Subject: Battery vacuum lifter for glass panes, 500 kg

Hello,

We hire out lifting gear to façade and glazing firms. They need a vacuum lifter that hangs from one crane hook, grips a pane lying on its rack and lets one operator set it into the building. There is often no power where they work. We expect to take 300 a year.

It must carry 500 kg, with the pane lying flat or standing upright. The smallest panes are 2.5 x 1.6 m, and every pad must sit inside their edges. The operator tilts the pane by hand through 90 degrees and turns it by hand in its own plane, all the way round, with a positive hold at each quarter turn. Panes are sometimes gripped up to 50 mm off centre. No hand movement should take more than 250 N.

The lifter itself, with its link and shackle, may weigh 100 kg at most. Stripped for transport, it must fit in a site hoist 1.25 m square and 2 m high inside.

EN 13155 applies. We want two separate vacuum circuits, and if one fails the other should hold the pane until it is set down. If the power fails, the pane must stay held for at least five minutes and the operator must hear a warning. Nobody should be able to drop a pane with one careless touch.

It runs on its own 12 V battery, lasts a shift and recharges overnight from 230 V. It works outdoors, in rain and dust.

You have the workshop of any lifting gear maker: welding, machining, sheet and plate work, tube work and coating. Outside you can call on foundries, forges, rubber and plastics moulders, extruders, spring makers, platers, electronics assemblers and the usual stockists of pneumatics and rigging.

Regards,
Hire fleet manager

The designer's answer:

## What the pane asks of the vacuum

500 kg is 4.9 kN. I take 60 kPa as the lowest vacuum at which lifting is allowed, and I want twice the load held at that level. Upright, the pads hold only by friction. With a coefficient of 0.5, the pads need 2 x 4.9 / 0.5 = 19.6 kN of suction.

Six pads of 280 mm seal on a 276 mm circle: 59 800 mm² x 0.06 MPa = 3.6 kN each, 21.5 kN together. That is 4.4 times the load flat and 2.2 times upright. Their centres span 1.90 x 1.11 m, so the rims cover 2.18 x 1.39 m.

A pane 50 mm off centre puts 4.9 kN x 0.05 m = 245 N m on the rotation.

## Choices that set the layout

| Question | Taken | Alternative | Why it loses |
|---|---|---|---|
| Which pads share a circuit | two outer pads of one side, inner pad of the other | all three of one side | the pane's centre would lie 485 mm outside the triangle, and the pane would peel off |
| Tilt | four-bar linkage | one hinge 40 mm in front of the frame | the pane's middle is about 160 mm from the hinge: 785 N m, or 980 N at an edge 0.8 m out |
| Hold of rotation | bolt in a window | friction ring, 176 mm outside | at 57 mm mean radius and 0.2 friction it needs 21 kN of clamping |
| Arms | pinned | welded in one piece | 2.18 x 1.39 m does not fit in the hoist |
| Tubes | aluminium 60 x 6 | steel 60 x 3 | 5.4 m of tube weighs 29 kg instead of 19, which uses up nearly all the mass allowance |

## Frame and arms

A 480 mm square frame carries four sockets at 30 degrees. Each arm slides in on a 47 mm spigot and is held by a 12 mm hitch pin. The worst bending comes when one circuit is lost with the pane flat: if the pane is also 50 mm off centre, an outer pad then carries 1.7 kN, 820 mm from the socket's root. That gives 1.39 kN m / 21 250 mm³ = 66 MPa, against roughly 110 MPa for 6061 softened by welding.

Each pad floats 7 mm on its pin, pushed out by a spring of 32 to 50 N, so that all six meet an uneven pane.

## Turning the pane

A 40 mm spindle runs in two bronze bushes in the carrier. Upright, the pane's middle is about 95 mm from the rear bush: 466 N m / 6250 mm³ = 75 MPa, easy for quenched and tempered 42CrMo4, which yields at 650 MPa or more. With the pane flat, the load hangs from the spindle's nut, through a hardened washer and a shim on the front bush's flange. An acetal ring steadies the frame against the carrier, and the shim sets the end play.

The 16 mm latch bolt sits 107 mm from the axis and takes 245 / 0.107 = 2.3 kN, which is 11 MPa in shear. The index plate has four windows for the quarter turns and two that lay the inner pads' diagonal level. The release lever is 74 : 16 and pulls the bolt through a Bowden cable. I estimate that 100 N at the knob frees it against 130 N m. A load further off centre is first taken up at the pane's edge.

## Tilting without a motor

Outer links of 230 mm and inner links of 182 mm hang the carrier from the lift bar. Their pins are placed so that a centred pane rises a little as it leaves either end of the travel. It therefore rests upright or flat by its own weight, and two 10 mm plungers lock it there. Past about 25 degrees from upright it pulls toward flat, and the operator holds it back at its edge.

My estimate of the greatest tilting moment is 140 N m with friction. That is 175 N at an edge 0.8 m out, but 395 N at the bottom of the handle loop.

The outer pins are 16 mm shoulder bolts, each carrying an estimated 9 kN with a centred pane, 19 mm from the plate: 171 N m / 402 mm³ = 425 MPa in class 12.9 steel, which yields at about 1100 MPa. With the pane 50 mm off centre, the links on that side, 118 mm from the middle, take 1 + 50/118 = 1.42 times as much: 605 MPa. EN 13155 wants twice the load borne without lasting deformation, which makes 1210 MPa, so these pins must become thicker. Their shoulders sit 32 mm deep, through the 15 mm plate and 17 mm into the metal behind it.

## Materials and processes at 300 a year

| Pieces | Material | Process | What it asks of the shape |
|---|---|---|---|
| Frame tubes, sockets, arms, lift bar | 6061-T6 | sawn, drilled in jigs | straight lengths, plain mitres |
| Back plate, cheeks, side plates, inner links, lugs | 6061-T6 | laser | flat outlines; pivot and spindle bores in welded plates made after welding |
| Hub carrier, latch housing, spacers | 6061-T6 | milled from block or bar | seats bored after welding |
| Handle | 6061-T6 tube | bent | one plane, one 100 mm radius |
| Index plate | S355 | laser | flat |
| Spindle, pivot sleeves | 42CrMo4 | turned, zinc plated | round |
| Latch bolt | stainless 420 | turned, hardened, ground | round |
| Pad plates, 1800 a year | A356 | gravity die cast, then machined | 1.5 degrees of draft; two slides for the ear slots |
| Pad rubbers, 1800 a year | EPDM on 6061 inserts | moulded | blind screw holes, so that the insert stays airtight |
| Trays, covers, strap | 5052-H32 | laser, press brake | constant section, but for the end flanges of the control and pump covers |
| Tanks | 6061-T6 | sawn tube, turned caps | welded |

Bought parts include the pump (35 L/min, to 80 kPa of vacuum), valves, vacuum switches, gauges, couplings, battery, charger, bushes, plungers and rigging.

## Keeping hold of the glass

Each circuit has its own tank, gauge, switch, valve, check valve and pump head. The pump tops up from 66 to 72 kPa, and the buzzer sounds below 60 kPa. Without power the valves rest in the holding position, and a 9 V cell drives the buzzer. Release needs a lever and a shrouded button worked together.

## Hoses and wires

Pump, valves, battery and tanks all turn with the frame, so no rotary joint is needed. Most lines between the boxes run inside the frame tubes. Coiled hoses with self-sealing couplings serve the outer pads. Only the Bowden cable passes from lift bar to carrier.

## Assembly and service

Weld the frame, lift bar, carrier and tanks, bore the bush and pin seats, then coat. Screw the index plate and the spindle to the frame and lay on the acetal ring. Build the tilt head on the bench, put it on the spindle, shim it and fit the nut. Mount trays and units, connect them and close the covers. Arms and pads follow, with pins, and the battery's terminals are plugged on last. An inner pad shares its pin with an arm, so it must be held while that pin is drawn. If it slips, a short wire lanyard catches its 2.8 kg: the eye lies under a pad screw, and the loop is crimped round the handle beside the socket.

## Check against the brief

- **500 kg:** flat, met by the pads' total suction, 4.4 times the load against the 2 wanted. Upright, 2.2 times isn't enough to show it, as it rests on the assumed friction of 0.5; how evenly the pads share the load, and friction on wet glass, are to be tested, and the added pad area sized to the result.
- **Pads inside 2.5 x 1.6 m:** met as drawn, 2.18 x 1.39 m, with 55 mm left at the long edge when gripped 50 mm off centre. The pad area still to be added must stay inside too, which is to be checked once it is sized.
- **Full rotation, quarter-turn hold:** met, as no hose or wire crosses the spindle's joint and a window takes the latch bolt every 90 degrees.
- **90 degree tilt:** the linkage gives 90 degrees and locks at both ends, but a pane standing upright is missed: at full load it hangs about 12 degrees from plumb. Pushing a pane 1.6 m high plumb takes at least 4.9 kN x 0.18 m / 1.6 m = 550 N at its lower edge, which also breaks the 250 N limit. A taller lift bar, cranked toward the glass, must put the spool over the loaded centre of mass and above the largest pane as it turns. The brief gives only the smallest, so that size must be asked for before the bar's height, which takes crane headroom and hoist room, is worked out.
- **250 N by hand:** rotation 50 mm off centre takes 245 / 1.25 = 196 N at the edge, before friction. Tilting a centred pane takes about 175 N at the edge. Both are to be tested. Missed at the loop (395 N), and for tilting a pane 50 mm off centre (about 480 N at the edge); such a pane must be gripped again first. A hand crank with self-locking gears must drive the tilt; tilting gets slower. It takes 140 + 245 = 385 N m with the present lift bar and more with the taller one, so the gears are sized once that bar's height is set.
- **100 kg:** met as drawn, 87.9 kg with link and shackle, but the changes named here need more than the other 12.1 kg. At a friction of 0.5 each circuit needs 19.6 / 10.8 = 1.8 times its pad area, which adds about 13 kg, and the taller lift bar adds at least 4 kg, before any gears. The rest must be lightened by at least 13 + 4 - 12.1 = 4.9 kg and the mass of the gears and of the thicker pins; where is still to be found.
- **Hoist 1.25 m square, 2 m high:** met as drawn, 1.11 m wide and 1.4 m high with the arms off and the inner pads on. The smallest pane turns on a radius of 1.48 m and the spool now sits 0.8 m above its centre, so the taller lift bar makes that at least 2.1 m. Locked flat, the lifter is 1.04 m high from pads to shackle as drawn and 1.04 + 0.68 = 1.72 m with that bar, which still goes in. If larger panes raise the spool by more than another 0.28 m, the bar must come off for transport.
- **One circuit holds alone:** missed upright at 500 kg, where the inner pad would need about 2.8 kN of friction and has 1.8 kN. Flat, the pane's centre lies on the line between two of the circuit's three pads, and the inner one carries 3.4 kN of its 3.6 kN. With the pane 50 mm off centre it needs all 3.6 kN, so there is no reserve. The pane must be set down at the first alarm. Each circuit needs more pad area, spread evenly round the pane's centre, to hold 500 kg alone with EN 13155's margin; the friction measured on wet glass sets how much.
- **EN 13155:** missed at 500 kg where it asks each circuit to hold the load by itself, and in the strength of the outer pins, both as above; the rest is to be tested.
- **Five minutes without power:** to be tested. The warning is provided; whether the buzzer is heard over site noise is to be tested, and a louder one fitted if not.
- **No careless release:** met, two actions.
- **12 V, one shift, overnight charge:** 12 Ah runs the pump for 1.5 hours at most at 7.6 A; whether that covers a shift is to be tested. The 2 A charger refills it in about 8 hours.
- **Rain and dust:** to be tested. The relay board lies behind flanges at the ends of its cover. One end of the pump's cover looks up when the frame is upright, and an open end would let rain reach the pump, so flanges close both. The pump's vents are in the floor of its tray, which faces the pane: level when upright, down when flat, and up at no quarter turn. What gets past the narrow gaps beside the flanges is to be tested, and so is the pump's heat.
- **300 a year:** met, with no tooling beyond the pad moulds, casting dies and jigs.

One more point stays open: the loaded pane leans about 12 degrees from plumb, and hangs about 7 degrees past level when locked flat. Bringing the spool nearer to the glass would cure the upright lean, but the turning arms already pass the lifting link by only 10 mm. The taller bar's crank moves the spool about 0.18 m, while hanging level when flat needs only 0.1 m, so the links' pivots must be laid out again together with that bar.

The model that follows doesn't have the added pad area, the tilt drive, the thicker outer pins or the taller lift bar with its new pivots yet. I won't release it before they are done and the whole weighs no more than 100 kg.

design.py (build123d, millimetres) builds the pieces and their assembly, and ends with product, the parts list, where each made piece names the folder of its shop programs. Its other words: bodies: what moves as one, the first standing still; joins: how the copies of a body hold; joints: a tree, each at 0 in the pose drawn; after: joints that move first; holds_by: the pair that keeps a setting, or hand, or load; stops: copies that meet at the end of a range; loops: pins that close a linkage; couples: gears, screws, belts and cables; springs: their two ends; cables: drawn only; order: each copy with the way it comes from, and how far; show: about six seconds of the product at work; stands: false if it is held, hung or bolted down; mounted: what a wall, door or bench holds; slack: loose by nature, but captive; along: threaded on before the wire is fixed; slings: cloth or cord fast to two bodies; in_place: wound, tied or threaded where it sits; carries: the load of its use; yearly: how many are made in a year; spec: the ratings, loads, sizes and flows of such a product; drives: what moves each axis; tools: tool points with their payload. Part 1 of 4:

FILE: design.py
"""Six-pad battery vacuum glass lifter: 500 kg, two vacuum circuits, hand tilt and hand rotation."""
import cmath
from math import asin, atan2, cos, degrees, hypot, radians, sin, sqrt, tan
from typing import NamedTuple

from build123d import *


# What turns with the pad frame is laid out as (u, v, h): right, up and toward the operator, from the spindle and the frame's front.
# The tilt linkage is laid out as (y, z, x) about the same point; the lift bar as (p, q, x): toward the glass and up along the bar.
G18, G18_PITCH, G18_DRILL = 9.73, 0.907, 8.8  # ISO 228 G1/8 ports
PITCH = {3: 0.5, 4: 0.7, 5: 0.8, 6: 1.0, 8: 1.25, 10: 1.5, 12: 1.75, 16: 2.0}
CLEARANCE = {3: 3.4, 4: 4.5, 5: 5.5, 6: 6.6, 8: 9.0, 10: 11.0}

# Pad frame and arms
TUBE, TUBE_R = 60, 2
TUBE_WALL = 6
FRAME_HALF = 240
OPENING_HALF = FRAME_HALF - TUBE
FRAME_MID = FRAME_HALF - TUBE / 2
ARM_ANGLE = 30
ARM_OFFSET = OPENING_HALF * cos(radians(ARM_ANGLE)) - FRAME_HALF * sin(radians(ARM_ANGLE)) - TUBE / 2  # a socket's edge meets the frame's corner
SOCKET_START = (FRAME_HALF + ARM_OFFSET * sin(radians(ARM_ANGLE))) / cos(radians(ARM_ANGLE))
RAIL_HALF = FRAME_HALF + TUBE / 2 / tan(radians(ARM_ANGLE))
INNER_PAD_AT, SEAM_AT, ARM_BOLT_AT, OUTER_PAD_AT, ARM_TIP_AT = 485, 616, 720, 1100, 1170
SPIGOT, SPIGOT_WALL, SPIGOT_FROM, SPIGOT_TO = 47, 8, 390, 810
HITCH_D, HITCH_HOLE, HITCH_L = 12, 12.5, 90
CLIP_WIRE, CLIP_HOLE, CLIP_LEG, CLIP_TIP, CLIP_EYE = 2.8, 3.2, 48, 16, 20  # DIN 11024, for pins of 11.2 to 14
DUCT_D, DUCT_INNER_D, DUCT_U, DUCT_H = 25, 36, 208, -35  # hoses and wires run inside the frame tubes
HOSE_PORT, WIRE_PORT, PUMP_PORT, BATTERY_PORT_U = (-82, -40), (60, -22), (0, -40), 140
HOSE_CLIP_U, HOSE_CLIP_LANE, HOSE_CLIP_T = (90, 160), 8, 9  # two lines are clipped behind the bottom rail
LUG_AT, LUG_T, LUG_W, LUG_END, COUPLING_H, COUPLING_S = 428, 6, 26, 14, -15, (52, 74)
HANDLE_D, HANDLE_WALL, HANDLE_R = 25, 3, 100
HANDLE_SIDE, HANDLE_BOTTOM, HANDLE_TOP_BEND, HANDLE_LOW_BEND, HANDLE_HORN = 456, -354, 152, -140, 205
BACK_T = 15
INDEX_HALF, INDEX_T, INDEX_SCREW = 132, 6, 119
WINDOW_R, WINDOW_L, WINDOW_W, WINDOW_ANGLES = 107, 28, 16.6, (0, 60, 90, 180, 240, 270)

# Hub and rotation latch
SPINDLE_D, SPINDLE_FLANGE_D, SPINDLE_FLANGE_T, SPINDLE_THREAD, SPINDLE_THREAD_PITCH, SPINDLE_PCD = 40, 84, 10, 35, 1.5, 64
HUB_BUSH_OD, HUB_BUSH_L, HUB_FLANGE_D, HUB_FLANGE_T = 46, 22, 52, 3
HUB_BUSH_PRESS, HUB_PLAY = 0.04, 0.08  # pressing closes the bore by 0.03, which leaves 0.05 to run in
WEAR_D, WEAR_T, END_PLAY = 176, 3, 0.1
INDEX_H = -TUBE + BACK_T + INDEX_T
CARRIER_H = INDEX_H + WEAR_T + END_PLAY
CARRIER_T, CARRIER_HALF_V, NOSE_HALF = 55, 50, 22
RELIEF_U, RELIEF_R = 40, 24  # room for an inner link, its nut, and a 6 mm fillet beside its collar
CARRIER_FRONT = CARRIER_H + CARRIER_T
SHIM_H, SHIM_T = CARRIER_FRONT + HUB_FLANGE_T + END_PLAY, 1  # the shim is picked in steps of 0.1 to set the end play
THRUST_H, THRUST_T, HUB_NUT_T = SHIM_H + SHIM_T, 3.5, 11
SPINDLE_SHOULDER = THRUST_H + TUBE
SPINDLE_L = 100
LATCH_D, LATCH_BUSH_OD, LATCH_GUIDE, LATCH_REACH, LATCH_TRAVEL = 16, 18, 25, 10, 9
LATCH_HEAD_D, LATCH_HEAD_T, LATCH_STEM_D, LATCH_CHAMBER_D = 20, 4, 10, 21
LATCH_CAP_T, LATCH_SCREW = 6, 14
LATCH_SPRING_L = CARRIER_T - LATCH_GUIDE - LATCH_HEAD_T
LATCH_SPRING = dict(wire=1.4, outer=16, active_coils=6, free_length=38, fitted_length=LATCH_SPRING_L)

# Lift bar and tilt linkage
BAR, BAR_WALL, BAR_L, BAR_FOOT, BAR_LEAN = 76, 8, 625, (-134, 110), 3
SPOOL_AT, SPOOL_D, SPOOL_WAIST, SPOOL_LAND, SPOOL_BOLT, HOOK_CHEEK_T = (32, 688), 32, 26, 8, 16, 10  # the turning arms pass the lifting link by 10
SPOOL_WASHER = (17, 30, 4)
PLATE_X, PLATE_T = 84, 15  # side plates and cheeks
WEB_T, WEB_H = 50, 120  # the spacers are centred on the outer pins
# The linkage lifts a centred load a little as it leaves either end of the tilt, so that it stays upright or flat by its own weight.
BAR_OUTER_PIN, BAR_INNER_PIN = (-2, 98), (-19, 7)
CARRIER_OUTER_PIN, CARRIER_INNER_PIN = (8, 25), (-20, -6)
NOSE_R = 21  # of the side plates; with the pads flat it clears the turning frame by 4.5
PIN_D, BUSH_OD, BUSH_FLANGE_D, BUSH_FLANGE_T, BUSH_PRESS = 16, 18, 24, 1, 0.06
INNER_PIN_D, INNER_BUSH_OD, INNER_FLANGE_D = 18, 20, 26
LINK_PLAY = 0.5  # at each face; it takes up what the two weldments differ in width
COLLAR_D, COLLAR_T, PIVOT_WASHER = 34, 3, (13, 37, 3)
PIVOT_SCREW, PIVOT_SCREW_L, PIVOT_HEAD_D = 12, 55, 26.88  # ISO 10642
OUTER_LINK, OUTER_LINK_END, INNER_LINK_W, INNER_LINK_T = 35, 18, 38, 12
OUTER_LINK_X = PLATE_X + PLATE_T + LINK_PLAY + BUSH_FLANGE_T
SHOULDER_L, SHOULDER_THREAD, SHOULDER_THREAD_L = 70, 12, 18  # ISO 7379
SHOULDER_HEAD_X = OUTER_LINK_X + OUTER_LINK + BUSH_FLANGE_T + LINK_PLAY
SHOULDER_SEAT = PLATE_X - SHOULDER_HEAD_X + SHOULDER_L  # so far the shoulder reaches on, past its plate, into spacer or carrier
SLEEVE_L = COLLAR_T + INNER_LINK_T + BUSH_FLANGE_T + 2 * LINK_PLAY
TILT, LOCK_R, LOCK_PIN_D, LOCK_HOLE_D, LOCK_TRAVEL, STOP_R, STOP_HEAD_D = 90, 95, 10, 11, 10, 70, 18
LEVER_L, LEVER_ARM, LEVER_T, LEVER_SWING, LEVER_STOP_R, LEVER_SLOT_W = 74, 16, 8, 32, 30, 9.5
LEVER_X = -BAR / 2 - 1.7  # a plastic washer lies between lever and bar
CABLE_X, CABLE_STOP_Q, CABLE_STOP_L, CABLE_STOP_W, CABLE_STOP_T = -54, 120, 26, 20, 10
CABLE_P = BAR_OUTER_PIN[0] + (WEB_T + CABLE_STOP_W) / 2
LEVER_AT = (CABLE_P - LEVER_ARM, 188)

# Pads
PAD_D, PAD_DEPTH, PAD_COLLAR_D, PAD_COLLAR_H, PAD_FACE = 280, 34, 220, 3, 24
PAD_INSERT_D, PAD_INSERT_T = 200, 15
PAD_RIBS, PAD_RIB_W, PAD_RIB_H, SCREEN_D = (20, 38, 74, 91, 107), 9, 3, 16
PAD_PLATE_D, PAD_PLATE_T, PAD_SCREW_R, PAD_SCREW_ANGLES, PAD_PORT_S = 165, 8, 71, (45, 90, 135, 225, 270, 315), 55
PAD_GAP, PAD_FLOAT = 13, 7
PAD_PIN_Z = PAD_PLATE_T + PAD_GAP + TUBE / 2
EAR_GAP, EAR_T, EAR_R, EAR_FOOT, EAR_SLOT, CAST_DRAFT = 62, 11, 20, 58, 13, 1.5
PAD_SPRING = dict(wire=2, outer=28, active_coils=3, free_length=33, fitted_length=PAD_PLATE_T + PAD_GAP)
ELBOW_Z, BARB_L = 19, 22
HOSE_D, HOSE_BORE, COIL_D, COIL_BORE, BARB_BORE, COIL_BARB_BORE = 6.35, 4.3, 9.5, 6.2, 3.2, 4.8  # 1/4 and 3/8 inch polyurethane hose
COIL_S, COIL_H, COIL_R, COIL_FROM, COIL_TURNS, COIL_PITCH = 72, -29, 28, 585, 8, 51
LANYARD_D, LANYARD_EYE, LANYARD_SCREW, LANYARD_R, LANYARD_AT = 2, (6.4, 13, 1), 4, 15, ((-415, 193), (407, -189))  # for the inner pads; looped round the handle

# Reserve tanks
TANK_D, TANK_WALL, TANK_TUBE_L, TANK_CAP_T, TANK_CAP_R, TANK_SPIGOT_L, TANK_U = 64, 3, 74, 8, 3, 4, 78
SADDLE_W, SADDLE_H, SADDLE_WALL, SADDLE_L, SADDLE_SCREW, SADDLE_GAP = 30, 10, 3, 60, 18, 1
TANK_RISE = SADDLE_H + sqrt((TANK_D / 2) ** 2 - (SADDLE_W / 2 - SADDLE_WALL) ** 2)
TANK_V = -FRAME_HALF - SADDLE_GAP - TANK_RISE
TANK_HALF = TANK_TUBE_L / 2 + TANK_CAP_T
BAND_W, BAND_T = 12, 0.7

# Side boxes; x counts outward from a post's outer face
TRAY_T, TRAY_R, COVER_T, COVER_R, SHEET_CORNER_R = 3, 4, 2, 2, 3
COVER_SCREW_X, TRAY_SCREW_X, BOX_SCREW_V = -14, -30, 48
CONTROL_V, CONTROL_W, CONTROL_WALL_X, CONTROL_TOP, CONTROL_SCREW_H = 22, 160, 107, 53, 26
PUMP_BOX_W, PUMP_WALL_X, PUMP_TOP, PUMP_SCREW_H = 196, 116, 50, -38
VENT_D, VENT_PITCH, VENT_ROWS, VENT_COLUMNS = 5, 11, (10, 21, 32, 74), 16  # in the pump tray's floor, which never looks up
METER_AT, BUZZER_AT, BREAKER_AT, APPLY_AT, RELEASE_AT = (28, 71), (19, 25), (15, -6), (39, -6), (19, -36)
END_X, END_H, END_GAP = (1, 106), (16, -12), 0.5  # the control cover's lower and upper end flanges keep the weather off the board
CELL_AT, CELL_SIZE, CELL_BASE, CELL_SCREW = (33, 5), (48.5, 26.5, 17.5), 8, 16  # IEC 6LR61, inside the upper flange
VALVE_X, VALVE_V, VALVE_H, VALVE_SCREW, FILTER_V = (26, 52), 6, -42, 11, 70
RED_H, GREEN_H, BULKHEAD_REACH = -42, -20, 30
BULKHEADS = ((88, RED_H), (18, GREEN_H), (-34, RED_H))  # red gauge, green gauge, red vacuum switch
HAND_VALVE_AT, HAND_VALVE_SCREW, HAND_VALVE_SWING = (-36, 5), 12, 25
BOARD_AT, BOARD_W, BOARD_L, BOARD_T, BOARD_R, BOARD_INSET, STANDOFF_L = (79, 40), 46, 108, 1.6, 2, 4.5, 10
SOCKET_X, SOCKET_Y, SOCKET_PITCH = 14, -41, 7.5
SOCKETS = {"J1": (5, 35), "J2": (5, 49),
           **{name: (SOCKET_X, SOCKET_Y + k * SOCKET_PITCH) for k, name in enumerate(("J11", "J7", "J3", "J10", "J5", "J6", "J8", "J4", "J9", "BT1"))}}
PUMP_X, PUMP_H, PUMP_HEAD_Y, PUMP_FOOT, BUFFER_L = 74, -22, 60, (27, 48), 8
PUMP_THROW, PUMP_ROD_L = 2, 43

# Battery, charger and the second circuit's vacuum switch
BATTERY_U, BATTERY_L, BATTERY_W, BATTERY_TALL, BATTERY_H = 14, 151, 98, 94, -26  # 12 V 12 Ah case
BATTERY_TRAY_U, BATTERY_TRAY_L, BATTERY_LIP = -16, 272, 19
STRAP_W, STRAP_FOOT, STRAP_SCREW = 24, 23, 91
CHARGER_U, CHARGER_L, CHARGER_TALL, CHARGER_SCREW = -120, 56, 90, 16
SWITCH_AF, SWITCH_D, SWITCH_AXIS = 19, 22, 13  # it clears rail and cover by 2, however its thread seats
SWITCH_COVER_U, SWITCH_COVER_L, SWITCH_SCREW = 250, 56, (21.5, 16)
STACK_U, STACK_EAR, STACK_EAR_T = DUCT_U - 3.5, 21, 3
MAINS_PLUG_AT = (-172, 210)


def on_bar(p):
    """A point of the lift bar as y + iz."""
    return complex(*BAR_FOOT) + complex(*p) * cmath.rect(1, radians(-BAR_LEAN))


def xy(c):
    return (c.real, c.imag)


PIN_A, PIN_B, PIN_C, PIN_D_AT = on_bar(BAR_OUTER_PIN), on_bar(BAR_INNER_PIN), complex(*CARRIER_INNER_PIN), complex(*CARRIER_OUTER_PIN)
OUTER_LINK_L, INNER_LINK_L = abs(PIN_A - PIN_D_AT), abs(PIN_B - PIN_C)


def link_angle(tilt):
    """Direction of the outer links on the carrier when the pads are tilted so far from upright."""
    gap = PIN_D_AT - PIN_C + (PIN_B - PIN_A) * cmath.rect(1, radians(tilt))
    spread = cmath.acos((INNER_LINK_L**2 - OUTER_LINK_L**2 - abs(gap) ** 2) / (2 * OUTER_LINK_L * abs(gap))).real
    return degrees(cmath.phase(gap) - spread) % 360


UPRIGHT, FLAT = link_angle(0), link_angle(TILT)
LOCK_HOLES = [xy(PIN_D_AT + cmath.rect(LOCK_R, radians(a))) for a in (UPRIGHT, FLAT)]
TILT_STOPS = [xy(PIN_D_AT + complex(STOP_R, way * (OUTER_LINK + STOP_HEAD_D + 0.2) / 2) * cmath.rect(1, radians(a))) for a, way in ((UPRIGHT, -1), (FLAT, 1))]

PX, NX, PY, NY, PZ, NZ = (1, 0, 0), (-1, 0, 0), (0, 1, 0), (0, -1, 0), (0, 0, 1), (0, 0, -1)
ON_BASE = (Align.CENTER, Align.CENTER, Align.MIN)
CUT = Mode.SUBTRACT


# ---------------------------------------------------------------- features

class Bore(NamedTuple):
    """A drilled hole: its mouth, the way in, finished diameter and depth; a pitch if tapped, and the thread's depth if blind."""
    at: tuple
    along: tuple
    d: float
    depth: float
    pitch: float = 0
    thread: float = 0
    reamed: bool = False
    sink: float = 0

    @property
    def drill(self):
        return G18_DRILL if self.d == G18 else round(self.d - self.pitch + 0.001, 1) if self.pitch else self.d


def tapped(at, along, d, depth, thread=0):
    return Bore(at, along, d, depth, G18_PITCH if d == G18 else PITCH[d], thread)


def polar(r, angle):
    return (r * cos(radians(angle)), r * sin(radians(angle)))


def rod(at, along, d, length, mode=Mode.ADD):
    with Locations(Plane(at, z_dir=along)):
        Cylinder(d / 2, length, align=ON_BASE, mode=mode)


def taper(at, along, d0, d1, length, mode=Mode.ADD):
    with Locations(Plane(at, z_dir=along)):
        Cone(d0 / 2, d1 / 2, length, align=ON_BASE, mode=mode)


def block(xs, ys, zs, r=0, mode=Mode.ADD):
    with BuildSketch(Plane.XY.offset(zs[0])) as plan, Locations((sum(xs) / 2, sum(ys) / 2)):
        RectangleRounded(xs[1] - xs[0], ys[1] - ys[0], r) if r else Rectangle(xs[1] - xs[0], ys[1] - ys[0])
    extrude(plan.sketch, zs[1] - zs[0], mode=mode)


def hexagon(z0, z1, across_flats, mode=Mode.ADD):
    with BuildSketch(Plane.XY.offset(z0)) as plan:
        RegularPolygon(across_flats / 2, 6, major_radius=False)
    extrude(plan.sketch, z1 - z0, mode=mode)


def turned(profile, mode=Mode.ADD):
    """Revolves corners (r, z) about Z."""
    with BuildSketch(Plane.XZ) as half:
        Polygon(*profile, align=None)
    revolve(half.sketch, Axis.Z, mode=mode)


def barb(at, along, length, d=HOSE_BORE):
    """A barb with two ridges, for a hose of that bore."""
    rod(at, along, d + 0.1, length)
    for back in (4, 8):
        taper(Vector(at) + Vector(along) * (length - back), along, d + 1.2, d + 0.2, 3.6)


def drill(holes):
    for hole in holes:
        start = Vector(hole.at) - Vector(hole.along) * 0.01
        rod(start, hole.along, hole.d, (hole.thread or hole.depth) + 0.02, CUT)
        if hole.thread:
            rod(hole.at, hole.along, hole.drill, hole.depth, CUT)
            taper(Vector(hole.at) + Vector(hole.along) * hole.depth, hole.along, hole.drill, 0, 0.3 * hole.drill, CUT)
        if hole.sink:
            taper(hole.at, hole.along, hole.sink, 0, hole.sink / 2, CUT)


def plate_outline(corners, plane=Plane.XY):
    """Straight edges drawn taut round circles (x, y, r) that are listed anticlockwise."""
    sides = []
    for (x0, y0, r0), (x1, y1, r1) in zip(corners, corners[1:] + corners[:1]):
        out = cmath.rect(1, atan2(y1 - y0, x1 - x0) - radians(90) + asin((r0 - r1) / hypot(x1 - x0, y1 - y0)))
        sides.append((xy(complex(x0, y0) + r0 * out), xy(complex(x1, y1) + r1 * out)))
    with BuildSketch(plane) as outline:
        with BuildLine():
            for (start, end), (following, _) in zip(sides, sides[1:] + sides[:1]):
                TangentArc(end, following, tangent=Line(start, end) % 1)
        make_face()
    return outline.sketch


def square_tube(size, wall, start, end, start_mitre=0, end_mitre=0):
    """Extruded tube along X; a mitre moves its end by tan(mitre) * y."""
    with BuildSketch(Plane.YZ.offset(start - size)) as section:
        RectangleRounded(size, size, TUBE_R)
        Rectangle(size - 2 * wall, size - 2 * wall, mode=CUT)
    extrude(section.sketch, end - start + 2 * size)
    split(bisect_by=Plane((start, 0, 0), z_dir=(1, -tan(radians(start_mitre)), 0)))
    split(bisect_by=Plane((end, 0, 0), z_dir=(-1, tan(radians(end_mitre)), 0)))


class Fold(NamedTuple):
    """A strip bent across its length: corners (x, z) of its middle plane, its width along Y, thickness and inside radius."""
    corners: list
    y: float
    width: float
    t: float
    r: float


def folded(fold):
    points = [complex(*p) for p in fold.corners]
    normals = [1j * (b - a) / abs(b - a) for a, b in zip(points, points[1:])]
    mitres = [normals[0], *((a + b) / (1 + (a / b).real) for a, b in zip(normals, normals[1:])), normals[-1]]
    turns = [1 if (b / a).imag > 0 else -1 for a, b in zip(normals, normals[1:])]
    with BuildSketch(Plane.XZ.offset(-fold.y)) as section:
        with BuildLine():
            for side in (1, -1):
                FilletPolyline(*(xy(p + side * m * fold.t / 2) for p, m in zip(points, mitres)), radius=[fold.r + fold.t * (turn != side) for turn in turns])
            for k in (0, -1):
                Line(xy(points[k] + mitres[k] * fold.t / 2), xy(points[k] - mitres[k] * fold.t / 2))
        make_face()
    extrude(section.sketch, fold.width / 2, both=True)
    fillet([e for e in edges().filter_by(GeomType.LINE) if abs(e.length - fold.t) < 1e-6], SHEET_CORNER_R)


# ---------------------------------------------------------------- pad frame

HALF = TUBE / 2
SWITCH_SCREWS = [(-s * SWITCH_SCREW[0], s * SWITCH_SCREW[1]) for s in (-1, 1)]
DUCTS = [Bore((u, v, DUCT_H + HALF), way, d, TUBE_WALL) for u in (-DUCT_U, DUCT_U) for v, way, d in ((HALF, NY, DUCT_D), (-HALF, PY, DUCT_INNER_D))]
TOP_RAIL_HOLES = [*DUCTS, Bore((BATTERY_PORT_U, HALF, 0), NY, DUCT_D, TUBE_WALL),
                  *(tapped((BATTERY_U + s * STRAP_SCREW, HALF, BATTERY_H + HALF), NY, 6, TUBE_WALL) for s in (-1, 1)),
                  *(tapped((SWITCH_COVER_U + u, HALF, h), NY, 4, TUBE_WALL) for h, u in SWITCH_SCREWS),
                  tapped((STACK_U - STACK_EAR, HALF, 0), NY, 4, TUBE_WALL), tapped((MAINS_PLUG_AT[0], MAINS_PLUG_AT[1] - FRAME_MID, HALF), NZ, 4, TUBE_WALL)]
BOTTOM_RAIL_HOLES = [*DUCTS, *(tapped((u + s, HALF, 0), NY, 5, TUBE_WALL) for u in (-TANK_U, TANK_U) for s in (-SADDLE_SCREW, SADDLE_SCREW)),
                     *(tapped((-u, 0, -HALF), PZ, 4, TUBE_WALL) for u in HOSE_CLIP_U)]


def post_holes(box_v, ports):
    """The post lies along X; its outer face is -Y."""
    screws = [box_v - BOX_SCREW_V, box_v + BOX_SCREW_V]
    return [*(Bore((v, -HALF, h + HALF), PY, DUCT_D, TUBE_WALL) for v, h in ports),
            *(tapped((v, -HALF - COVER_SCREW_X, HALF), NZ, 5, TUBE_WALL) for v in screws),
            *(tapped((v, -HALF - TRAY_SCREW_X, -HALF), PZ, 6, TUBE_WALL) for v in screws)]


LEFT_POST_HOLES, RIGHT_POST_HOLES = post_holes(0, [PUMP_PORT]), post_holes(CONTROL_V, [HOSE_PORT, WIRE_PORT])
SOCKET_L, ARM_L, SPIGOT_L = SEAM_AT - SOCKET_START, ARM_TIP_AT - SEAM_AT - 1, SPIGOT_TO - SPIGOT_FROM
SOCKET_HOLES = [Bore((INNER_PAD_AT - SOCKET_START, HALF, 0), NY, HITCH_HOLE, TUBE)]
ARM_HOLES = [Bore((r - ARM_TIP_AT + ARM_L, HALF, 0), NY, d, TUBE) for r, d in ((ARM_BOLT_AT, 10.2), (OUTER_PAD_AT, HITCH_HOLE))]
SPIGOT_HOLES = [Bore((r - SPIGOT_FROM, SPIGOT / 2, 0), NY, d, SPIGOT) for r, d in ((INNER_PAD_AT, HITCH_HOLE), (ARM_BOLT_AT, 10.2))]


def rail(holes):
    with BuildPart() as part:
        square_tube(TUBE, TUBE_WALL, -RAIL_HALF, RAIL_HALF, ARM_ANGLE - 90, 90 - ARM_ANGLE)
        drill(holes)
    return part.part


def make_top_rail():
    return rail(TOP_RAIL_HOLES)


def make_bottom_rail():
    return rail(BOTTOM_RAIL_HOLES)


def post(holes):
    with BuildPart() as part:
        square_tube(TUBE, TUBE_WALL, -OPENING_HALF, OPENING_HALF)
        drill(holes)
    return part.part


def make_left_post():
    return post(LEFT_POST_HOLES)


def make_right_post():
    return post(RIGHT_POST_HOLES)


def make_arm_socket():
    with BuildPart() as part:
        square_tube(TUBE, TUBE_WALL, 0, SOCKET_L, ARM_ANGLE)
        drill(SOCKET_HOLES)
    return part.part


def make_extension_arm():
    with BuildPart() as part:
        square_tube(TUBE, TUBE_WALL, 0, ARM_L)
        drill(ARM_HOLES)
    return part.part


def make_arm_spigot():
    with BuildPart() as part:
        square_tube(SPIGOT, SPIGOT_WALL, 0, SPIGOT_L)
        drill(SPIGOT_HOLES)
    return part.part


def lug_holes(count):
    return [tapped((s - HALF, 0, LUG_T), NZ, G18, LUG_T) for s in COUPLING_S[:count]]


def lug(count):
    reach = COUPLING_S[count - 1] - HALF + LUG_END
    with BuildPart() as part:
        block((0, reach), (-LUG_W / 2, LUG_W / 2), (0, LUG_T))
        fillet(part.edges().filter_by(Axis.Z).group_by(Axis.X)[-1], 8)
        drill(lug_holes(count))
    return part.part


def make_single_lug():
    return lug(1)


def make_double_lug():
    return lug(2)


HANDLE_HALF = [(HANDLE_SIDE + HANDLE_BOTTOM - HANDLE_LOW_BEND, HANDLE_BOTTOM), (HANDLE_SIDE, HANDLE_LOW_BEND), (HANDLE_SIDE, HANDLE_TOP_BEND),
               xy(complex(HANDLE_SIDE, HANDLE_TOP_BEND) + cmath.rect(HANDLE_HORN, radians(135)))]
HANDLE_CORNERS = [(-u, v) for u, v in reversed(HANDLE_HALF)] + HANDLE_HALF


def make_loop_handle():
    with BuildPart() as part:
        with BuildLine() as path:
            FilletPolyline(*HANDLE_CORNERS, radius=HANDLE_R)
        with BuildSketch(Plane(HANDLE_CORNERS[0], z_dir=Vector(HANDLE_CORNERS[1]) - Vector(HANDLE_CORNERS[0]))):
            Circle(HANDLE_D / 2)
            Circle(HANDLE_D / 2 - HANDLE_WALL, mode=CUT)
        sweep(path=path.wire())
    return part.part


INDEX_SCREWS = [(a * INDEX_SCREW, b * INDEX_SCREW) for a in (-1, 1) for b in (-1, 1)]
SPINDLE_SCREWS = [polar(SPINDLE_PCD / 2, a) for a in range(0, 360, 60)]
BACK_PLATE_HOLES = [*(tapped((*p, BACK_T), NZ, 6, BACK_T) for p in INDEX_SCREWS), *(tapped((*p, BACK_T), NZ, 8, BACK_T) for p in SPINDLE_SCREWS)]


def latch_windows(length, width, r):
    for angle in WINDOW_ANGLES:
        with Locations(polar(WINDOW_R, angle)):
            RectangleRounded(length, width, r, rotation=angle, mode=CUT)


def make_back_plate():
    with BuildPart() as part:
        with BuildSketch():
            Rectangle(2 * OPENING_HALF, 2 * OPENING_HALF)
            Circle(SPINDLE_D / 2, mode=CUT)
            latch_windows(WINDOW_L + 2, WINDOW_W + 2, 3)
        extrude(amount=BACK_T)
        drill(BACK_PLATE_HOLES)
    return part.part


def make_index_plate():
    with BuildPart() as part:
        with BuildSketch():
            RectangleRounded(2 * INDEX_HALF, 2 * INDEX_HALF, 6)
            Circle(SPINDLE_D / 2 + 0.25, mode=CUT)
            latch_windows(WINDOW_L, WINDOW_W, 1.5)
            with Locations(INDEX_SCREWS):
                Circle(CLEARANCE[6] / 2, mode=CUT)
        extrude(amount=INDEX_T)
    return part.part


# ---------------------------------------------------------------- hub, carrier and rotation latch

SPINDLE_HOLES = [Bore((*p, -SPINDLE_FLANGE_T), PZ, CLEARANCE[8], SPINDLE_FLANGE_T) for p in SPINDLE_SCREWS]
SPINDLE_JOURNAL, SPINDLE_RELIEF_D, SPINDLE_RELIEF_L = SPINDLE_D - HUB_PLAY, 32.8, 3


def make_spindle():
    r, thread, flange = SPINDLE_JOURNAL / 2, SPINDLE_THREAD / 2, SPINDLE_FLANGE_D / 2
    with BuildPart() as part:
        turned([(0, -SPINDLE_FLANGE_T), (flange - 1, -SPINDLE_FLANGE_T), (flange, 1 - SPINDLE_FLANGE_T), (flange, -0.5), (flange - 0.5, 0), (r, 0),
                (r, SPINDLE_SHOULDER - 0.5), (r - 0.5, SPINDLE_SHOULDER), (SPINDLE_RELIEF_D / 2, SPINDLE_SHOULDER),
                (SPINDLE_RELIEF_D / 2, SPINDLE_SHOULDER + SPINDLE_RELIEF_L), (thread, SPINDLE_SHOULDER + SPINDLE_RELIEF_L),
                (thread, SPINDLE_L - 1.2), (thread - 1.2, SPINDLE_L), (0, SPINDLE_L)])
        drill(SPINDLE_HOLES)
    return part.part


def make_wear_plate():
    with BuildPart() as part:
        with BuildSketch():
            Circle(WEAR_D / 2)
            Circle(HUB_FLANGE_D / 2 + 0.3, mode=CUT)
        extrude(amount=WEAR_T)
    return part.part


LATCH_SCREWS = [(a * LATCH_SCREW, b * LATCH_SCREW) for a in (-1, 1) for b in (-1, 1)]
HOUSING_HOLES = [tapped((u, v, CARRIER_T), NZ, 4, 13, 10) for u, v in LATCH_SCREWS]
RELIEF_AT = complex(CARRIER_INNER_PIN[1], -CARRIER_INNER_PIN[0] - CARRIER_H)  # on the carrier's end face, as y + iz
RELIEF_WAY = -1j * (PIN_B - PIN_C) / INNER_LINK_L  # of the inner links, when the pads are upright


def shoulder_seat(at, along, length=0):
    """A flat-bottomed seat for a shoulder bolt, and the thread under it: blind, or through that length."""
    floor, thread = tuple(Vector(at) + Vector(along) * SHOULDER_SEAT), SHOULDER_THREAD_L + 3
    return [Bore(at, along, PIN_D, SHOULDER_SEAT - 0.01, reamed=True),
            tapped(floor, along, SHOULDER_THREAD, length - SHOULDER_SEAT) if length else tapped(floor, along, SHOULDER_THREAD, thread + 3, thread)]


CARRIER_HOLES = [hole for side in (1, -1) for hole in shoulder_seat((side * PLATE_X, CARRIER_OUTER_PIN[1], -CARRIER_OUTER_PIN[0] - CARRIER_H), (-side, 0, 0))]


def make_hub_carrier():
    sweep_of_link = [(*xy(RELIEF_AT + way * INNER_LINK_L), RELIEF_R) for way in (-1, 0, RELIEF_WAY)]
    with BuildPart() as part:
        block((-PLATE_X, PLATE_X), (-CARRIER_HALF_V, CARRIER_HALF_V), (0, CARRIER_T))
        rod((0, 0, 0), PZ, HUB_BUSH_OD, CARRIER_T, CUT)
        for z, way in ((0, PZ), (CARRIER_T, NZ)):
            taper((0, 0, z), way, HUB_BUSH_OD + 1, HUB_BUSH_OD, 0.5, CUT)
        for x in (RELIEF_U, -PLATE_X):
            extrude(plate_outline(sweep_of_link, Plane.YZ.offset(x)), PLATE_X - RELIEF_U, mode=CUT)
        drill(CARRIER_HOLES)
    return part.part


def make_latch_housing():
    with BuildPart() as part:
        block((-NOSE_HALF, NOSE_HALF), (CARRIER_HALF_V - WINDOW_R, NOSE_HALF), (0, CARRIER_T))
        rod((0, 0, 0), PZ, LATCH_BUSH_OD, CARRIER_T, CUT)
        rod((0, 0, LATCH_GUIDE), PZ, LATCH_CHAMBER_D, CARRIER_T, CUT)
        drill(HOUSING_HOLES)
    return part.part


def pivot_holes(outer, inner, outside):
    """Pivot holes of a cheek or side plate whose outer face is Z = PLATE_T (outside 1) or Z = 0 (outside -1)."""
    z, way = (PLATE_T, NZ) if outside > 0 else (0, PZ)
    return [Bore((*outer, z), way, PIN_D, PLATE_T, reamed=True, sink=PIN_D + 1), Bore((*inner, z), way, PIVOT_SCREW, PLATE_T, reamed=True, sink=round(PIVOT_HEAD_D + 0.2, 1))]


def cheek_holes(outside):
    z, way = (PLATE_T, NZ) if outside > 0 else (0, PZ)
    return [*pivot_holes(CARRIER_OUTER_PIN, CARRIER_INNER_PIN, outside), *(Bore((*p, z), way, LOCK_HOLE_D, PLATE_T) for p in LOCK_HOLES),
            *(tapped((*p, z), way, 12, PLATE_T) for p in TILT_STOPS)]


def cheek(outside):
    with BuildPart() as part:
        extrude(plate_outline([*((-CARRIER_H - 10, s * (CARRIER_HALF_V + 4), 8) for s in (-1, 1)), (*TILT_STOPS[0], 19), (*LOCK_HOLES[0], 18), (-108, 42, 18), (-108, 0, 18), (*LOCK_HOLES[1], 18)]), PLATE_T)
        drill(cheek_holes(outside))
    return part.part


def make_right_cheek():
    return cheek(1)


def make_left_cheek():
    return cheek(-1)


LATCH_BOLT_D, LATCH_SHANK = LATCH_D - 0.06, LATCH_GUIDE + LATCH_REACH
LATCH_STEM_TOP = LATCH_HEAD_T + LATCH_SPRING_L - LATCH_TRAVEL
LATCH_BOLT_HOLES = [tapped((0, 0, LATCH_STEM_TOP), NZ, 4, 11, 8)]


def make_latch_bolt():
    r, head, stem = LATCH_BOLT_D / 2, LATCH_HEAD_D / 2, LATCH_STEM_D / 2
    with BuildPart() as part:
        turned([(0, -LATCH_SHANK), (r - 1, -LATCH_SHANK), (r, 1 - LATCH_SHANK), (r, 0), (head, 0), (head, LATCH_HEAD_T), (stem, LATCH_HEAD_T),
                (stem, LATCH_STEM_TOP - 0.5), (stem - 0.5, LATCH_STEM_TOP), (0, LATCH_STEM_TOP)])
        drill(LATCH_BOLT_HOLES)
    return part.part


LATCH_CAP_HOLES = [tapped((0, 0, LATCH_CAP_T), NZ, 6, LATCH_CAP_T), *(Bore((*p, LATCH_CAP_T), NZ, CLEARANCE[4], LATCH_CAP_T) for p in LATCH_SCREWS)]


def make_latch_cap():
    with BuildPart() as part:
        block((-NOSE_HALF, NOSE_HALF), (-NOSE_HALF, NOSE_HALF), (0, LATCH_CAP_T), 3)
        drill(LATCH_CAP_HOLES)
    return part.part


def coil_spring(wire, outer, fitted_length, **_):
    with BuildPart() as part:
        rod((0, 0, 0), PZ, outer, fitted_length)
        rod((0, 0, 0), PZ, outer - 2 * wire, fitted_length, CUT)
    return part.part


def make_latch_spring():
    return coil_spring(**LATCH_SPRING)


# ---------------------------------------------------------------- lift bar and links

LEVER_STOP = xy(complex(*LEVER_AT) + cmath.rect(LEVER_STOP_R, radians(90 + LEVER_SWING / 2)))
LEVER_EYE = polar(LEVER_ARM, -LEVER_SWING / 2)
BAR_HOLES = [Bore((LEVER_AT[1], -LEVER_AT[0], BAR / 2), NZ, 8.1, BAR), tapped((LEVER_STOP[1], -LEVER_STOP[0], -BAR / 2), PZ, 5, BAR_WALL),
             Bore((BAR_OUTER_PIN[1], -BAR_OUTER_PIN[0], BAR / 2), NZ, SHOULDER_THREAD + 1, BAR)]  # run-out for the taps of the spacers


def make_lift_bar():
    with BuildPart() as part:
        square_tube(BAR, BAR_WALL, 0, BAR_L)
        drill(BAR_HOLES)
    return part.part


HOOK_CHEEK_HOLES = [Bore((*SPOOL_AT, HOOK_CHEEK_T), NZ, SPOOL_BOLT + 0.25, HOOK_CHEEK_T)]


def make_hook_cheek():
    with BuildPart() as part:
        extrude(plate_outline([(-25, 535, 5), (20, 535, 5), (*SPOOL_AT, 28), (-25, BAR_L + 5, 5)]), HOOK_CHEEK_T)
        drill(HOOK_CHEEK_HOLES)
    return part.part


SPOOL_HALF, SPOOL_BORE = BAR / 2 - 0.5, SPOOL_BOLT + 0.25
SPOOL_SHOULDER = BAR + 2 * HOOK_CHEEK_T + SPOOL_WASHER[2]  # both cheeks ride on the plain shoulder


def make_lift_spool():
    r, bore = SPOOL_D / 2, SPOOL_BORE / 2
    with BuildPart() as part:
        with BuildSketch(Plane.XZ):
            with BuildLine():
                Polyline((r, SPOOL_HALF - SPOOL_LAND), (r, SPOOL_HALF - 0.5), (r - 0.5, SPOOL_HALF), (bore, SPOOL_HALF), (bore, -SPOOL_HALF),
                         (r - 0.5, -SPOOL_HALF), (r, 0.5 - SPOOL_HALF), (r, SPOOL_LAND - SPOOL_HALF))
                ThreePointArc((r, SPOOL_LAND - SPOOL_HALF), (SPOOL_WAIST / 2, 0), (r, SPOOL_HALF - SPOOL_LAND))
            make_face()
        revolve(axis=Axis.Z)
    return part.part


WEB_L = PLATE_X - BAR / 2
WEB_HOLES = shoulder_seat((0, 0, WEB_L), NZ, WEB_L)


def make_spacer_web():
    with BuildPart() as part:
        Box(WEB_T, WEB_H, WEB_L, align=ON_BASE)
        drill(WEB_HOLES)
    return part.part


def side_plate_holes(outside):
    return pivot_holes(BAR_OUTER_PIN, BAR_INNER_PIN, outside)


def side_plate(outside):
    (p, q), land = BAR_OUTER_PIN, 8  # the land takes the spacer's fillet
    back, front, foot, top = p + WEB_T / 2, p - WEB_T / 2, q - WEB_H / 2, q + WEB_H / 2
    with BuildPart() as part:
        extrude(plate_outline([(*BAR_INNER_PIN, NOSE_R), (back, foot, land), (back, top + 10, land), (front, top, land)]), PLATE_T)
        drill(side_plate_holes(outside))
    return part.part


def make_right_side_plate():
    return side_plate(1)


def make_left_side_plate():
    return side_plate(-1)


OUTER_LINK_HOLES = [*(Bore((x, 0, OUTER_LINK), NZ, BUSH_OD, OUTER_LINK, reamed=True) for x in (0, OUTER_LINK_L)), Bore((LOCK_R, 0, OUTER_LINK), NZ, 16, OUTER_LINK, 1.5)]
INNER_LINK_HOLES = [Bore((x, 0, INNER_LINK_T), NZ, INNER_BUSH_OD, INNER_LINK_T, reamed=True) for x in (0, INNER_LINK_L)]


def make_outer_link():
    with BuildPart() as part:
        block((-OUTER_LINK_END, OUTER_LINK_L + OUTER_LINK_END), (-OUTER_LINK / 2, OUTER_LINK / 2), (0, OUTER_LINK))
        drill(OUTER_LINK_HOLES)
    return part.part


def make_inner_link():
    with BuildPart() as part:
        with BuildSketch(), Locations((INNER_LINK_L / 2, 0)):
            SlotCenterToCenter(INNER_LINK_L, INNER_LINK_W)
        extrude(amount=INNER_LINK_T)
        drill(INNER_LINK_HOLES)
    return part.part


SLEEVE_D, SLEEVE_BORE = INNER_PIN_D - 0.06, PIVOT_SCREW + 0.1


def make_pivot_sleeve():
    """Its screw draws the collar on to the bare plate at Z = 0 with 25 kN, which takes the link's overhang."""
    r, collar = SLEEVE_D / 2, COLLAR_D / 2
    with BuildPart() as part:
        turned([(SLEEVE_BORE / 2, 0), (collar - 0.4, 0), (collar, 0.4), (collar, COLLAR_T), (r, COLLAR_T), (r, SLEEVE_L - 0.4), (r - 0.4, SLEEVE_L), (SLEEVE_BORE / 2, SLEEVE_L)])
    return part.part


LEVER_HOLES = [Bore((0, 0, LEVER_T), NZ, 8.1, LEVER_T, reamed=True), tapped((*LEVER_EYE, LEVER_T), NZ, 6, LEVER_T), tapped((0, LEVER_L, LEVER_T), NZ, 8, LEVER_T)]


def make_release_lever():
    swing = LEVER_SWING - degrees((LEVER_SLOT_W - CAP_HEAD[5][0] - 0.2) / LEVER_STOP_R)  # the slot's ends meet the stop screw's head
    with BuildPart() as part:
        extrude(plate_outline([(0, 0, 14), (*LEVER_EYE, 9), (0, LEVER_L, 12), (-5, LEVER_STOP_R, 13)]), LEVER_T)
        with BuildSketch():
            with BuildLine(mode=Mode.PRIVATE) as sweep_of_stop:
                CenterArc((0, 0), LEVER_STOP_R, 90 - swing / 2, swing)
            SlotArc(sweep_of_stop.edge(), LEVER_SLOT_W)
        extrude(amount=LEVER_T, mode=CUT)
        drill(LEVER_HOLES)
    return part.part


CABLE_STOP_HOLES = [tapped((-CABLE_X - BAR / 2, 0, 0), PZ, 6, CABLE_STOP_T)]


def make_cable_stop():
    with BuildPart() as part:
        block((0, CABLE_STOP_L), (-CABLE_STOP_W / 2, CABLE_STOP_W / 2), (0, CABLE_STOP_T))
        drill(CABLE_STOP_HOLES)
    return part.part


# ---------------------------------------------------------------- pads; Z = 0 is the joint between pad plate and insert, the glass lies toward -Z

PAD_SCREWS = [polar(PAD_SCREW_R, a) for a in PAD_SCREW_ANGLES]
PAD_INSERT_HOLES = [*(tapped((*p, 0), NZ, 6, 12, 10) for p in PAD_SCREWS), tapped((0, PAD_PORT_S, 0), NZ, G18, PAD_INSERT_T)]
PAD_PLATE_HOLES = [Bore((*p, PAD_PLATE_T), NZ, CLEARANCE[6], PAD_PLATE_T) for p in PAD_SCREWS]


def make_pad_insert():
    with BuildPart() as part:
        rod((0, 0, 0), NZ, PAD_INSERT_D, PAD_INSERT_T)
        drill(PAD_INSERT_HOLES)
    return part.part


def make_pad_rubber():
    lip, collar, insert, seat = PAD_D / 2, PAD_COLLAR_D / 2, PAD_INSERT_D / 2, PAD_PLATE_D / 2 + 1
    with BuildPart() as part:
        with BuildSketch(Plane.XZ):
            with BuildLine():
                Polyline((0, -PAD_FACE), (0, -PAD_INSERT_T), (insert, -PAD_INSERT_T), (insert, 0), (seat, 0), (seat + 0.5, PAD_COLLAR_H), (collar - 12, PAD_COLLAR_H))
                shoulder = TangentArc((collar - 12, PAD_COLLAR_H), (collar, -4), tangent=(1, 0))
                TangentArc(shoulder @ 1, (lip, 1.5 - PAD_DEPTH), tangent=shoulder % 1)
                Polyline((lip, 1.5 - PAD_DEPTH), (lip, -PAD_DEPTH), (lip - 2, -PAD_DEPTH), (collar + 6, -PAD_FACE), (0, -PAD_FACE))  # sealing lip
            make_face()
        revolve(axis=Axis.Z)
        with BuildSketch(Plane.XY.offset(-PAD_FACE)):  # ribs that bear on the glass, with air channels that reach out to the lip
            for r in reversed(PAD_RIBS):
                Circle(r + PAD_RIB_W / 2)
                Circle(r - PAD_RIB_W / 2, mode=CUT)
            for angle in (30, 90, 150):
                Rectangle(PAD_D, 5, rotation=angle, mode=CUT)
        extrude(amount=-PAD_RIB_H)
        rod((0, PAD_PORT_S, -PAD_INSERT_T), NZ, SCREEN_D - 4, PAD_FACE, CUT)
        rod((0, PAD_PORT_S, 3 - PAD_FACE), NZ, SCREEN_D - 0.5, 3, CUT)  # grips the screen
    return part.part


PAD_SPRING_POCKET, PAD_SPRING_SEAT, PAD_PORT_CLEARANCE = (26, 32), PAD_SPRING["outer"] - 0.08, 17  # the seat grips the end coil
EAR_SLOT_Z = PAD_PIN_Z - PAD_FLOAT / 2


def pad_plate_body():
    """The pad plate without its openings."""
    draft, top = tan(radians(CAST_DRAFT)), PAD_PIN_Z + EAR_R
    with BuildPart() as ear:
        with BuildSketch(Plane.XZ) as side:
            with BuildLine():
                Polyline((EAR_R, PAD_PIN_Z), (EAR_R + 8, 20), (EAR_FOOT - 2, 16), (EAR_FOOT, PAD_PLATE_T), (-EAR_FOOT, PAD_PLATE_T), (2 - EAR_FOOT, 16), (-EAR_R - 8, 20), (-EAR_R, PAD_PIN_Z))
                TangentArc((-EAR_R, PAD_PIN_Z), (EAR_R, PAD_PIN_Z), tangent=(8, PAD_PIN_Z - 20))
            make_face()
            fillet(side.vertices().filter_by_position(Axis.Y, 19, 21), 14)
            fillet(side.vertices().filter_by_position(Axis.Y, 15, 17), 5)
        extrude(amount=-EAR_GAP)
        with BuildSketch(Plane.YZ):
            inner, outer, lean = EAR_GAP / 2, EAR_GAP / 2 + EAR_T, draft * (top - PAD_PLATE_T)
            Polygon((inner, PAD_PLATE_T), (outer, PAD_PLATE_T), (outer - lean, top), (inner + lean, top), align=None)
        extrude(amount=PAD_PLATE_D, both=True, mode=Mode.INTERSECT)
    with BuildPart() as part:
        taper((0, 0, 0), PZ, PAD_PLATE_D, PAD_PLATE_D - 4 * draft * PAD_PLATE_T, PAD_PLATE_T)
        fillet(part.edges().sort_by(Axis.Z)[-1], 1.5)
        add(ear.part)
        mirror(ear.part, Plane.XZ)
        fillet([e for e in part.edges() if abs(e.center().Z - PAD_PLATE_T) < 1e-3 and e.geom_type == GeomType.LINE], 3)
    return part.part


def ear_slot():
    with BuildSketch(Plane.XZ) as slot, Locations((0, EAR_SLOT_Z)):
        SlotCenterToCenter(PAD_FLOAT - (EAR_SLOT - HITCH_D), EAR_SLOT, rotation=90)
    return slot.sketch


def cast_pad_plate():
    with BuildPart() as part:
        add(pad_plate_body())
        extrude(ear_slot(), PAD_PLATE_D, both=True, mode=CUT)
        taper((0, 0, 0), PZ, *PAD_SPRING_POCKET, PAD_PLATE_T, CUT)
        taper((0, PAD_PORT_S, 0), PZ, PAD_PORT_CLEARANCE, PAD_PORT_CLEARANCE + 0.8, PAD_PLATE_T, CUT)
    return part.part


def make_pad_plate():
    with BuildPart() as part:
        add(cast_pad_plate())
        rod((0, 0, 0), PZ, PAD_SPRING_SEAT, PAD_PLATE_T, CUT)
        drill(PAD_PLATE_HOLES)
    return part.part


def make_pad_spring():
    return coil_spring(**PAD_SPRING)


# ---------------------------------------------------------------- tanks

TANK_SPIGOT_D = TANK_D - 2 * TANK_WALL - 0.4
TANK_CAP_HOLES = [tapped((0, 0, TANK_CAP_T), NZ, G18, TANK_CAP_T + TANK_SPIGOT_L)]
SADDLE_HOLES = [Bore((x, 0, 0), PZ, CLEARANCE[5], SADDLE_WALL) for x in (-SADDLE_SCREW, SADDLE_SCREW)]


def make_tank_shell():
    with BuildPart() as part:
        Cylinder(TANK_D / 2, TANK_TUBE_L)
        Cylinder(TANK_D / 2 - TANK_WALL, TANK_TUBE_L, mode=CUT)
    return part.part


def make_tank_cap():
    spigot = TANK_SPIGOT_D / 2
    with BuildPart() as part:
        turned([(0, -TANK_SPIGOT_L), (spigot - 0.8, -TANK_SPIGOT_L), (spigot, 0.8 - TANK_SPIGOT_L), (spigot, 0), (TANK_D / 2, 0), (TANK_D / 2, TANK_CAP_T), (0, TANK_CAP_T)])
        fillet(part.edges().sort_by(Axis.Z)[-1], TANK_CAP_R)
        drill(TANK_CAP_HOLES)
    return part.part


def make_tank_saddle():
    with BuildPart() as part:
        block((-SADDLE_L / 2, SADDLE_L / 2), (-SADDLE_W / 2, SADDLE_W / 2), (0, SADDLE_H))
        block((-SADDLE_L, SADDLE_L), (SADDLE_WALL - SADDLE_W / 2, SADDLE_W / 2 - SADDLE_WALL), (SADDLE_WALL, SADDLE_H), mode=CUT)
        drill(SADDLE_HOLES)
    return part.part


# ---------------------------------------------------------------- trays and covers

FLOOR, COVER_FOOT_X, COVER_RISE_X, TRAY_FOOT_X = -TUBE, -24, -4, -44
CONTROL_OUT, PUMP_OUT = CONTROL_WALL_X + TRAY_T, PUMP_WALL_X + TRAY_T
CLINCH_HOLE, STANDOFF_HOLE = 5.4, 4.2
CONTROL_SCREWS, PUMP_SCREWS = [CONTROL_V - 30, CONTROL_V + 32], [-70, 70]
PUMP_FEET = [(PUMP_X + a * PUMP_FOOT[0], b * PUMP_FOOT[1]) for a in (-1, 1) for b in (-1, 1)]
VALVE_SCREWS = [(x, VALVE_V + s * VALVE_SCREW) for x in VALVE_X for s in (-1, 1)]
HAND_VALVE_SCREWS = [(HAND_VALVE_AT[0] + s * HAND_VALVE_SCREW, HAND_VALVE_AT[1]) for s in (-1, 1)]
BOARD_SCREWS = [(a * (BOARD_W / 2 - BOARD_INSET), b * (BOARD_L / 2 - BOARD_INSET)) for a in (-1, 1) for b in (-1, 1)]
PANEL = ((METER_AT, 48), (BUZZER_AT, 22), (BREAKER_AT, 12), (APPLY_AT, 12), (RELEASE_AT, 22))


def tray_fold(v, width, wall_x, top):
    return Fold([(TRAY_FOOT_X, FLOOR - TRAY_T / 2), (wall_x + TRAY_T / 2, FLOOR - TRAY_T / 2), (wall_x + TRAY_T / 2, top)], v, width, TRAY_T, TRAY_R)


CONTROL_TRAY = tray_fold(CONTROL_V, CONTROL_W, CONTROL_WALL_X, CONTROL_TOP - 5)
PUMP_TRAY = tray_fold(0, PUMP_BOX_W, PUMP_WALL_X, PUMP_SCREW_H + 10)
CONTROL_COVER = Fold([(COVER_FOOT_X, 1), (COVER_RISE_X, 1), (COVER_RISE_X, CONTROL_TOP - 1), (CONTROL_OUT + 1, CONTROL_TOP - 1), (CONTROL_OUT + 1, CONTROL_SCREW_H - 9)],
                     CONTROL_V, CONTROL_W + 2 * (END_GAP + COVER_T), COVER_T, COVER_R)
END_V = CONTROL_V + CONTROL_W / 2 + END_GAP  # inside the upper flange
CELL_SCREWS = [Bore((CELL_AT[0] + s * CELL_SCREW, END_V, CELL_AT[1]), PY, CLEARANCE[4], COVER_T) for s in (-1, 1)]
PUMP_COVER = Fold([(COVER_FOOT_X, 1), (-3, 1), (20, PUMP_TOP - 1), (PUMP_OUT - 14, PUMP_TOP - 1), (PUMP_OUT + 1, PUMP_TOP - 16), (PUMP_OUT + 1, PUMP_SCREW_H - 10)],
                  0, PUMP_BOX_W + 2 * (END_GAP + COVER_T), COVER_T, COVER_R)
PUMP_FLANGE_X = (24, PUMP_OUT - 18)  # the bend of its end flanges, which widen below it to this outline
PUMP_FLANGE = [(1, FLOOR - 2), (PUMP_OUT - 1, FLOOR - 2), (PUMP_OUT - 1, PUMP_TOP - 17), (PUMP_OUT - 12, PUMP_TOP - 6), (20, PUMP_TOP - 6), (1, 4.5)]


def box_screws(v, x, z, d, t):
    return [Bore((x, v + s * BOX_SCREW_V, z), NZ, CLEARANCE[d], t) for s in (-1, 1)]

def make_control_tray():
    with BuildPart() as part:
        folded(CONTROL_TRAY)
        drill(box_screws(CONTROL_V, TRAY_SCREW_X, FLOOR, 6, TRAY_T))
        drill(Bore((*p, FLOOR), NZ, CLEARANCE[4], TRAY_T) for p in [*VALVE_SCREWS, *((x, FILTER_V) for x in VALVE_X)])
        wall = [*((p, 16.3) for p in BULKHEADS), *((p, CLEARANCE[4]) for p in HAND_VALVE_SCREWS), *(((v, CONTROL_SCREW_H), CLINCH_HOLE) for v in CONTROL_SCREWS)]
        drill(Bore((CONTROL_WALL_X, *p), PX, d, TRAY_T) for p, d in wall)
    return part.part


def end_flange(fold, top, side, low, xs=END_X):
    """Bent down from the edge of a cover's top, between two reliefs."""
    outer, t = fold.y + side * fold.width / 2, fold.t
    inner, root = outer - side * t, outer - side * (t + fold.r)
    block((xs[0] - t, xs[1] + t), sorted((root, outer + side)), (top - t, top), mode=CUT)
    with BuildSketch(Plane.YZ.offset(xs[0])) as section:
        with BuildLine():
            for y, z, r in ((outer, top, fold.r + t), (inner, top - t, fold.r)):
                Line(TangentArc((root, z), (y, z - r), tangent=(side, 0)) @ 1, (y, low))
            Line((root, top), (root, top - t))
            Line((outer, low), (inner, low))
        make_face()
    extrude(section.sketch, xs[1] - xs[0], dir=PX)
    fillet([e for e in edges().filter_by(Axis.Y) if abs(e.center().Z - low) < 1e-6 and abs(e.center().Y - (outer + inner) / 2) < 1e-6], SHEET_CORNER_R)


def make_control_cover():
    with BuildPart() as part:
        folded(CONTROL_COVER)
        for side, low in zip((-1, 1), END_H):
            end_flange(CONTROL_COVER, CONTROL_TOP, side, low)
        drill(CELL_SCREWS)
        drill(box_screws(CONTROL_V, COVER_SCREW_X, COVER_T, 5, COVER_T))
        drill(Bore((*p, CONTROL_TOP), NZ, d + 0.3, COVER_T) for p, d in PANEL)
        drill(Bore((BOARD_AT[0] + x, BOARD_AT[1] + y, CONTROL_TOP), NZ, STANDOFF_HOLE, COVER_T) for x, y in BOARD_SCREWS)
        drill(Bore((CONTROL_OUT, v, CONTROL_SCREW_H), PX, CLEARANCE[5], COVER_T) for v in CONTROL_SCREWS)
    return part.part


def make_pump_tray():
    with BuildPart() as part:
        folded(PUMP_TRAY)
        drill(box_screws(0, TRAY_SCREW_X, FLOOR, 6, TRAY_T))
        drill(Bore((*p, FLOOR), NZ, CLEARANCE[4], TRAY_T) for p in PUMP_FEET)
        drill(Bore((PUMP_WALL_X, v, PUMP_SCREW_H), PX, CLINCH_HOLE, TRAY_T) for v in PUMP_SCREWS)
        with BuildSketch(Plane.XY.offset(FLOOR - TRAY_T)), Locations([(x, 0) for x in VENT_ROWS]), GridLocations(0, VENT_PITCH, 1, VENT_COLUMNS):
            Circle(VENT_D / 2)
        extrude(amount=TRAY_T, mode=CUT)
    return part.part


def make_pump_cover():
    with BuildPart() as part:
        folded(PUMP_COVER)
        drill(box_screws(0, COVER_SCREW_X, COVER_T, 5, COVER_T))
        drill(Bore((PUMP_OUT, v, PUMP_SCREW_H), PX, CLEARANCE[5], COVER_T) for v in PUMP_SCREWS)
        for side in (-1, 1):
            end_flange(PUMP_COVER, PUMP_TOP, side, PUMP_TOP - 20, PUMP_FLANGE_X)
            with BuildSketch(Plane.XZ.offset(-side * (PUMP_COVER.width - COVER_T) / 2)) as flange:
                Polygon(*PUMP_FLANGE, align=None)
                fillet(flange.vertices().group_by(Axis.Y)[0], SHEET_CORNER_R)
            extrude(amount=COVER_T / 2, both=True)
    return part.part


LIP_X, STRAP_X = BATTERY_W / 2 + TRAY_R + TRAY_T / 2 - 1.5, BATTERY_L / 2 + COVER_T / 2 + 0.25
BATTERY_TRAY = Fold([(-LIP_X, BATTERY_LIP), (-LIP_X, TRAY_T / 2), (LIP_X, TRAY_T / 2), (LIP_X, BATTERY_LIP)], BATTERY_TRAY_U, BATTERY_TRAY_L, TRAY_T, TRAY_R)
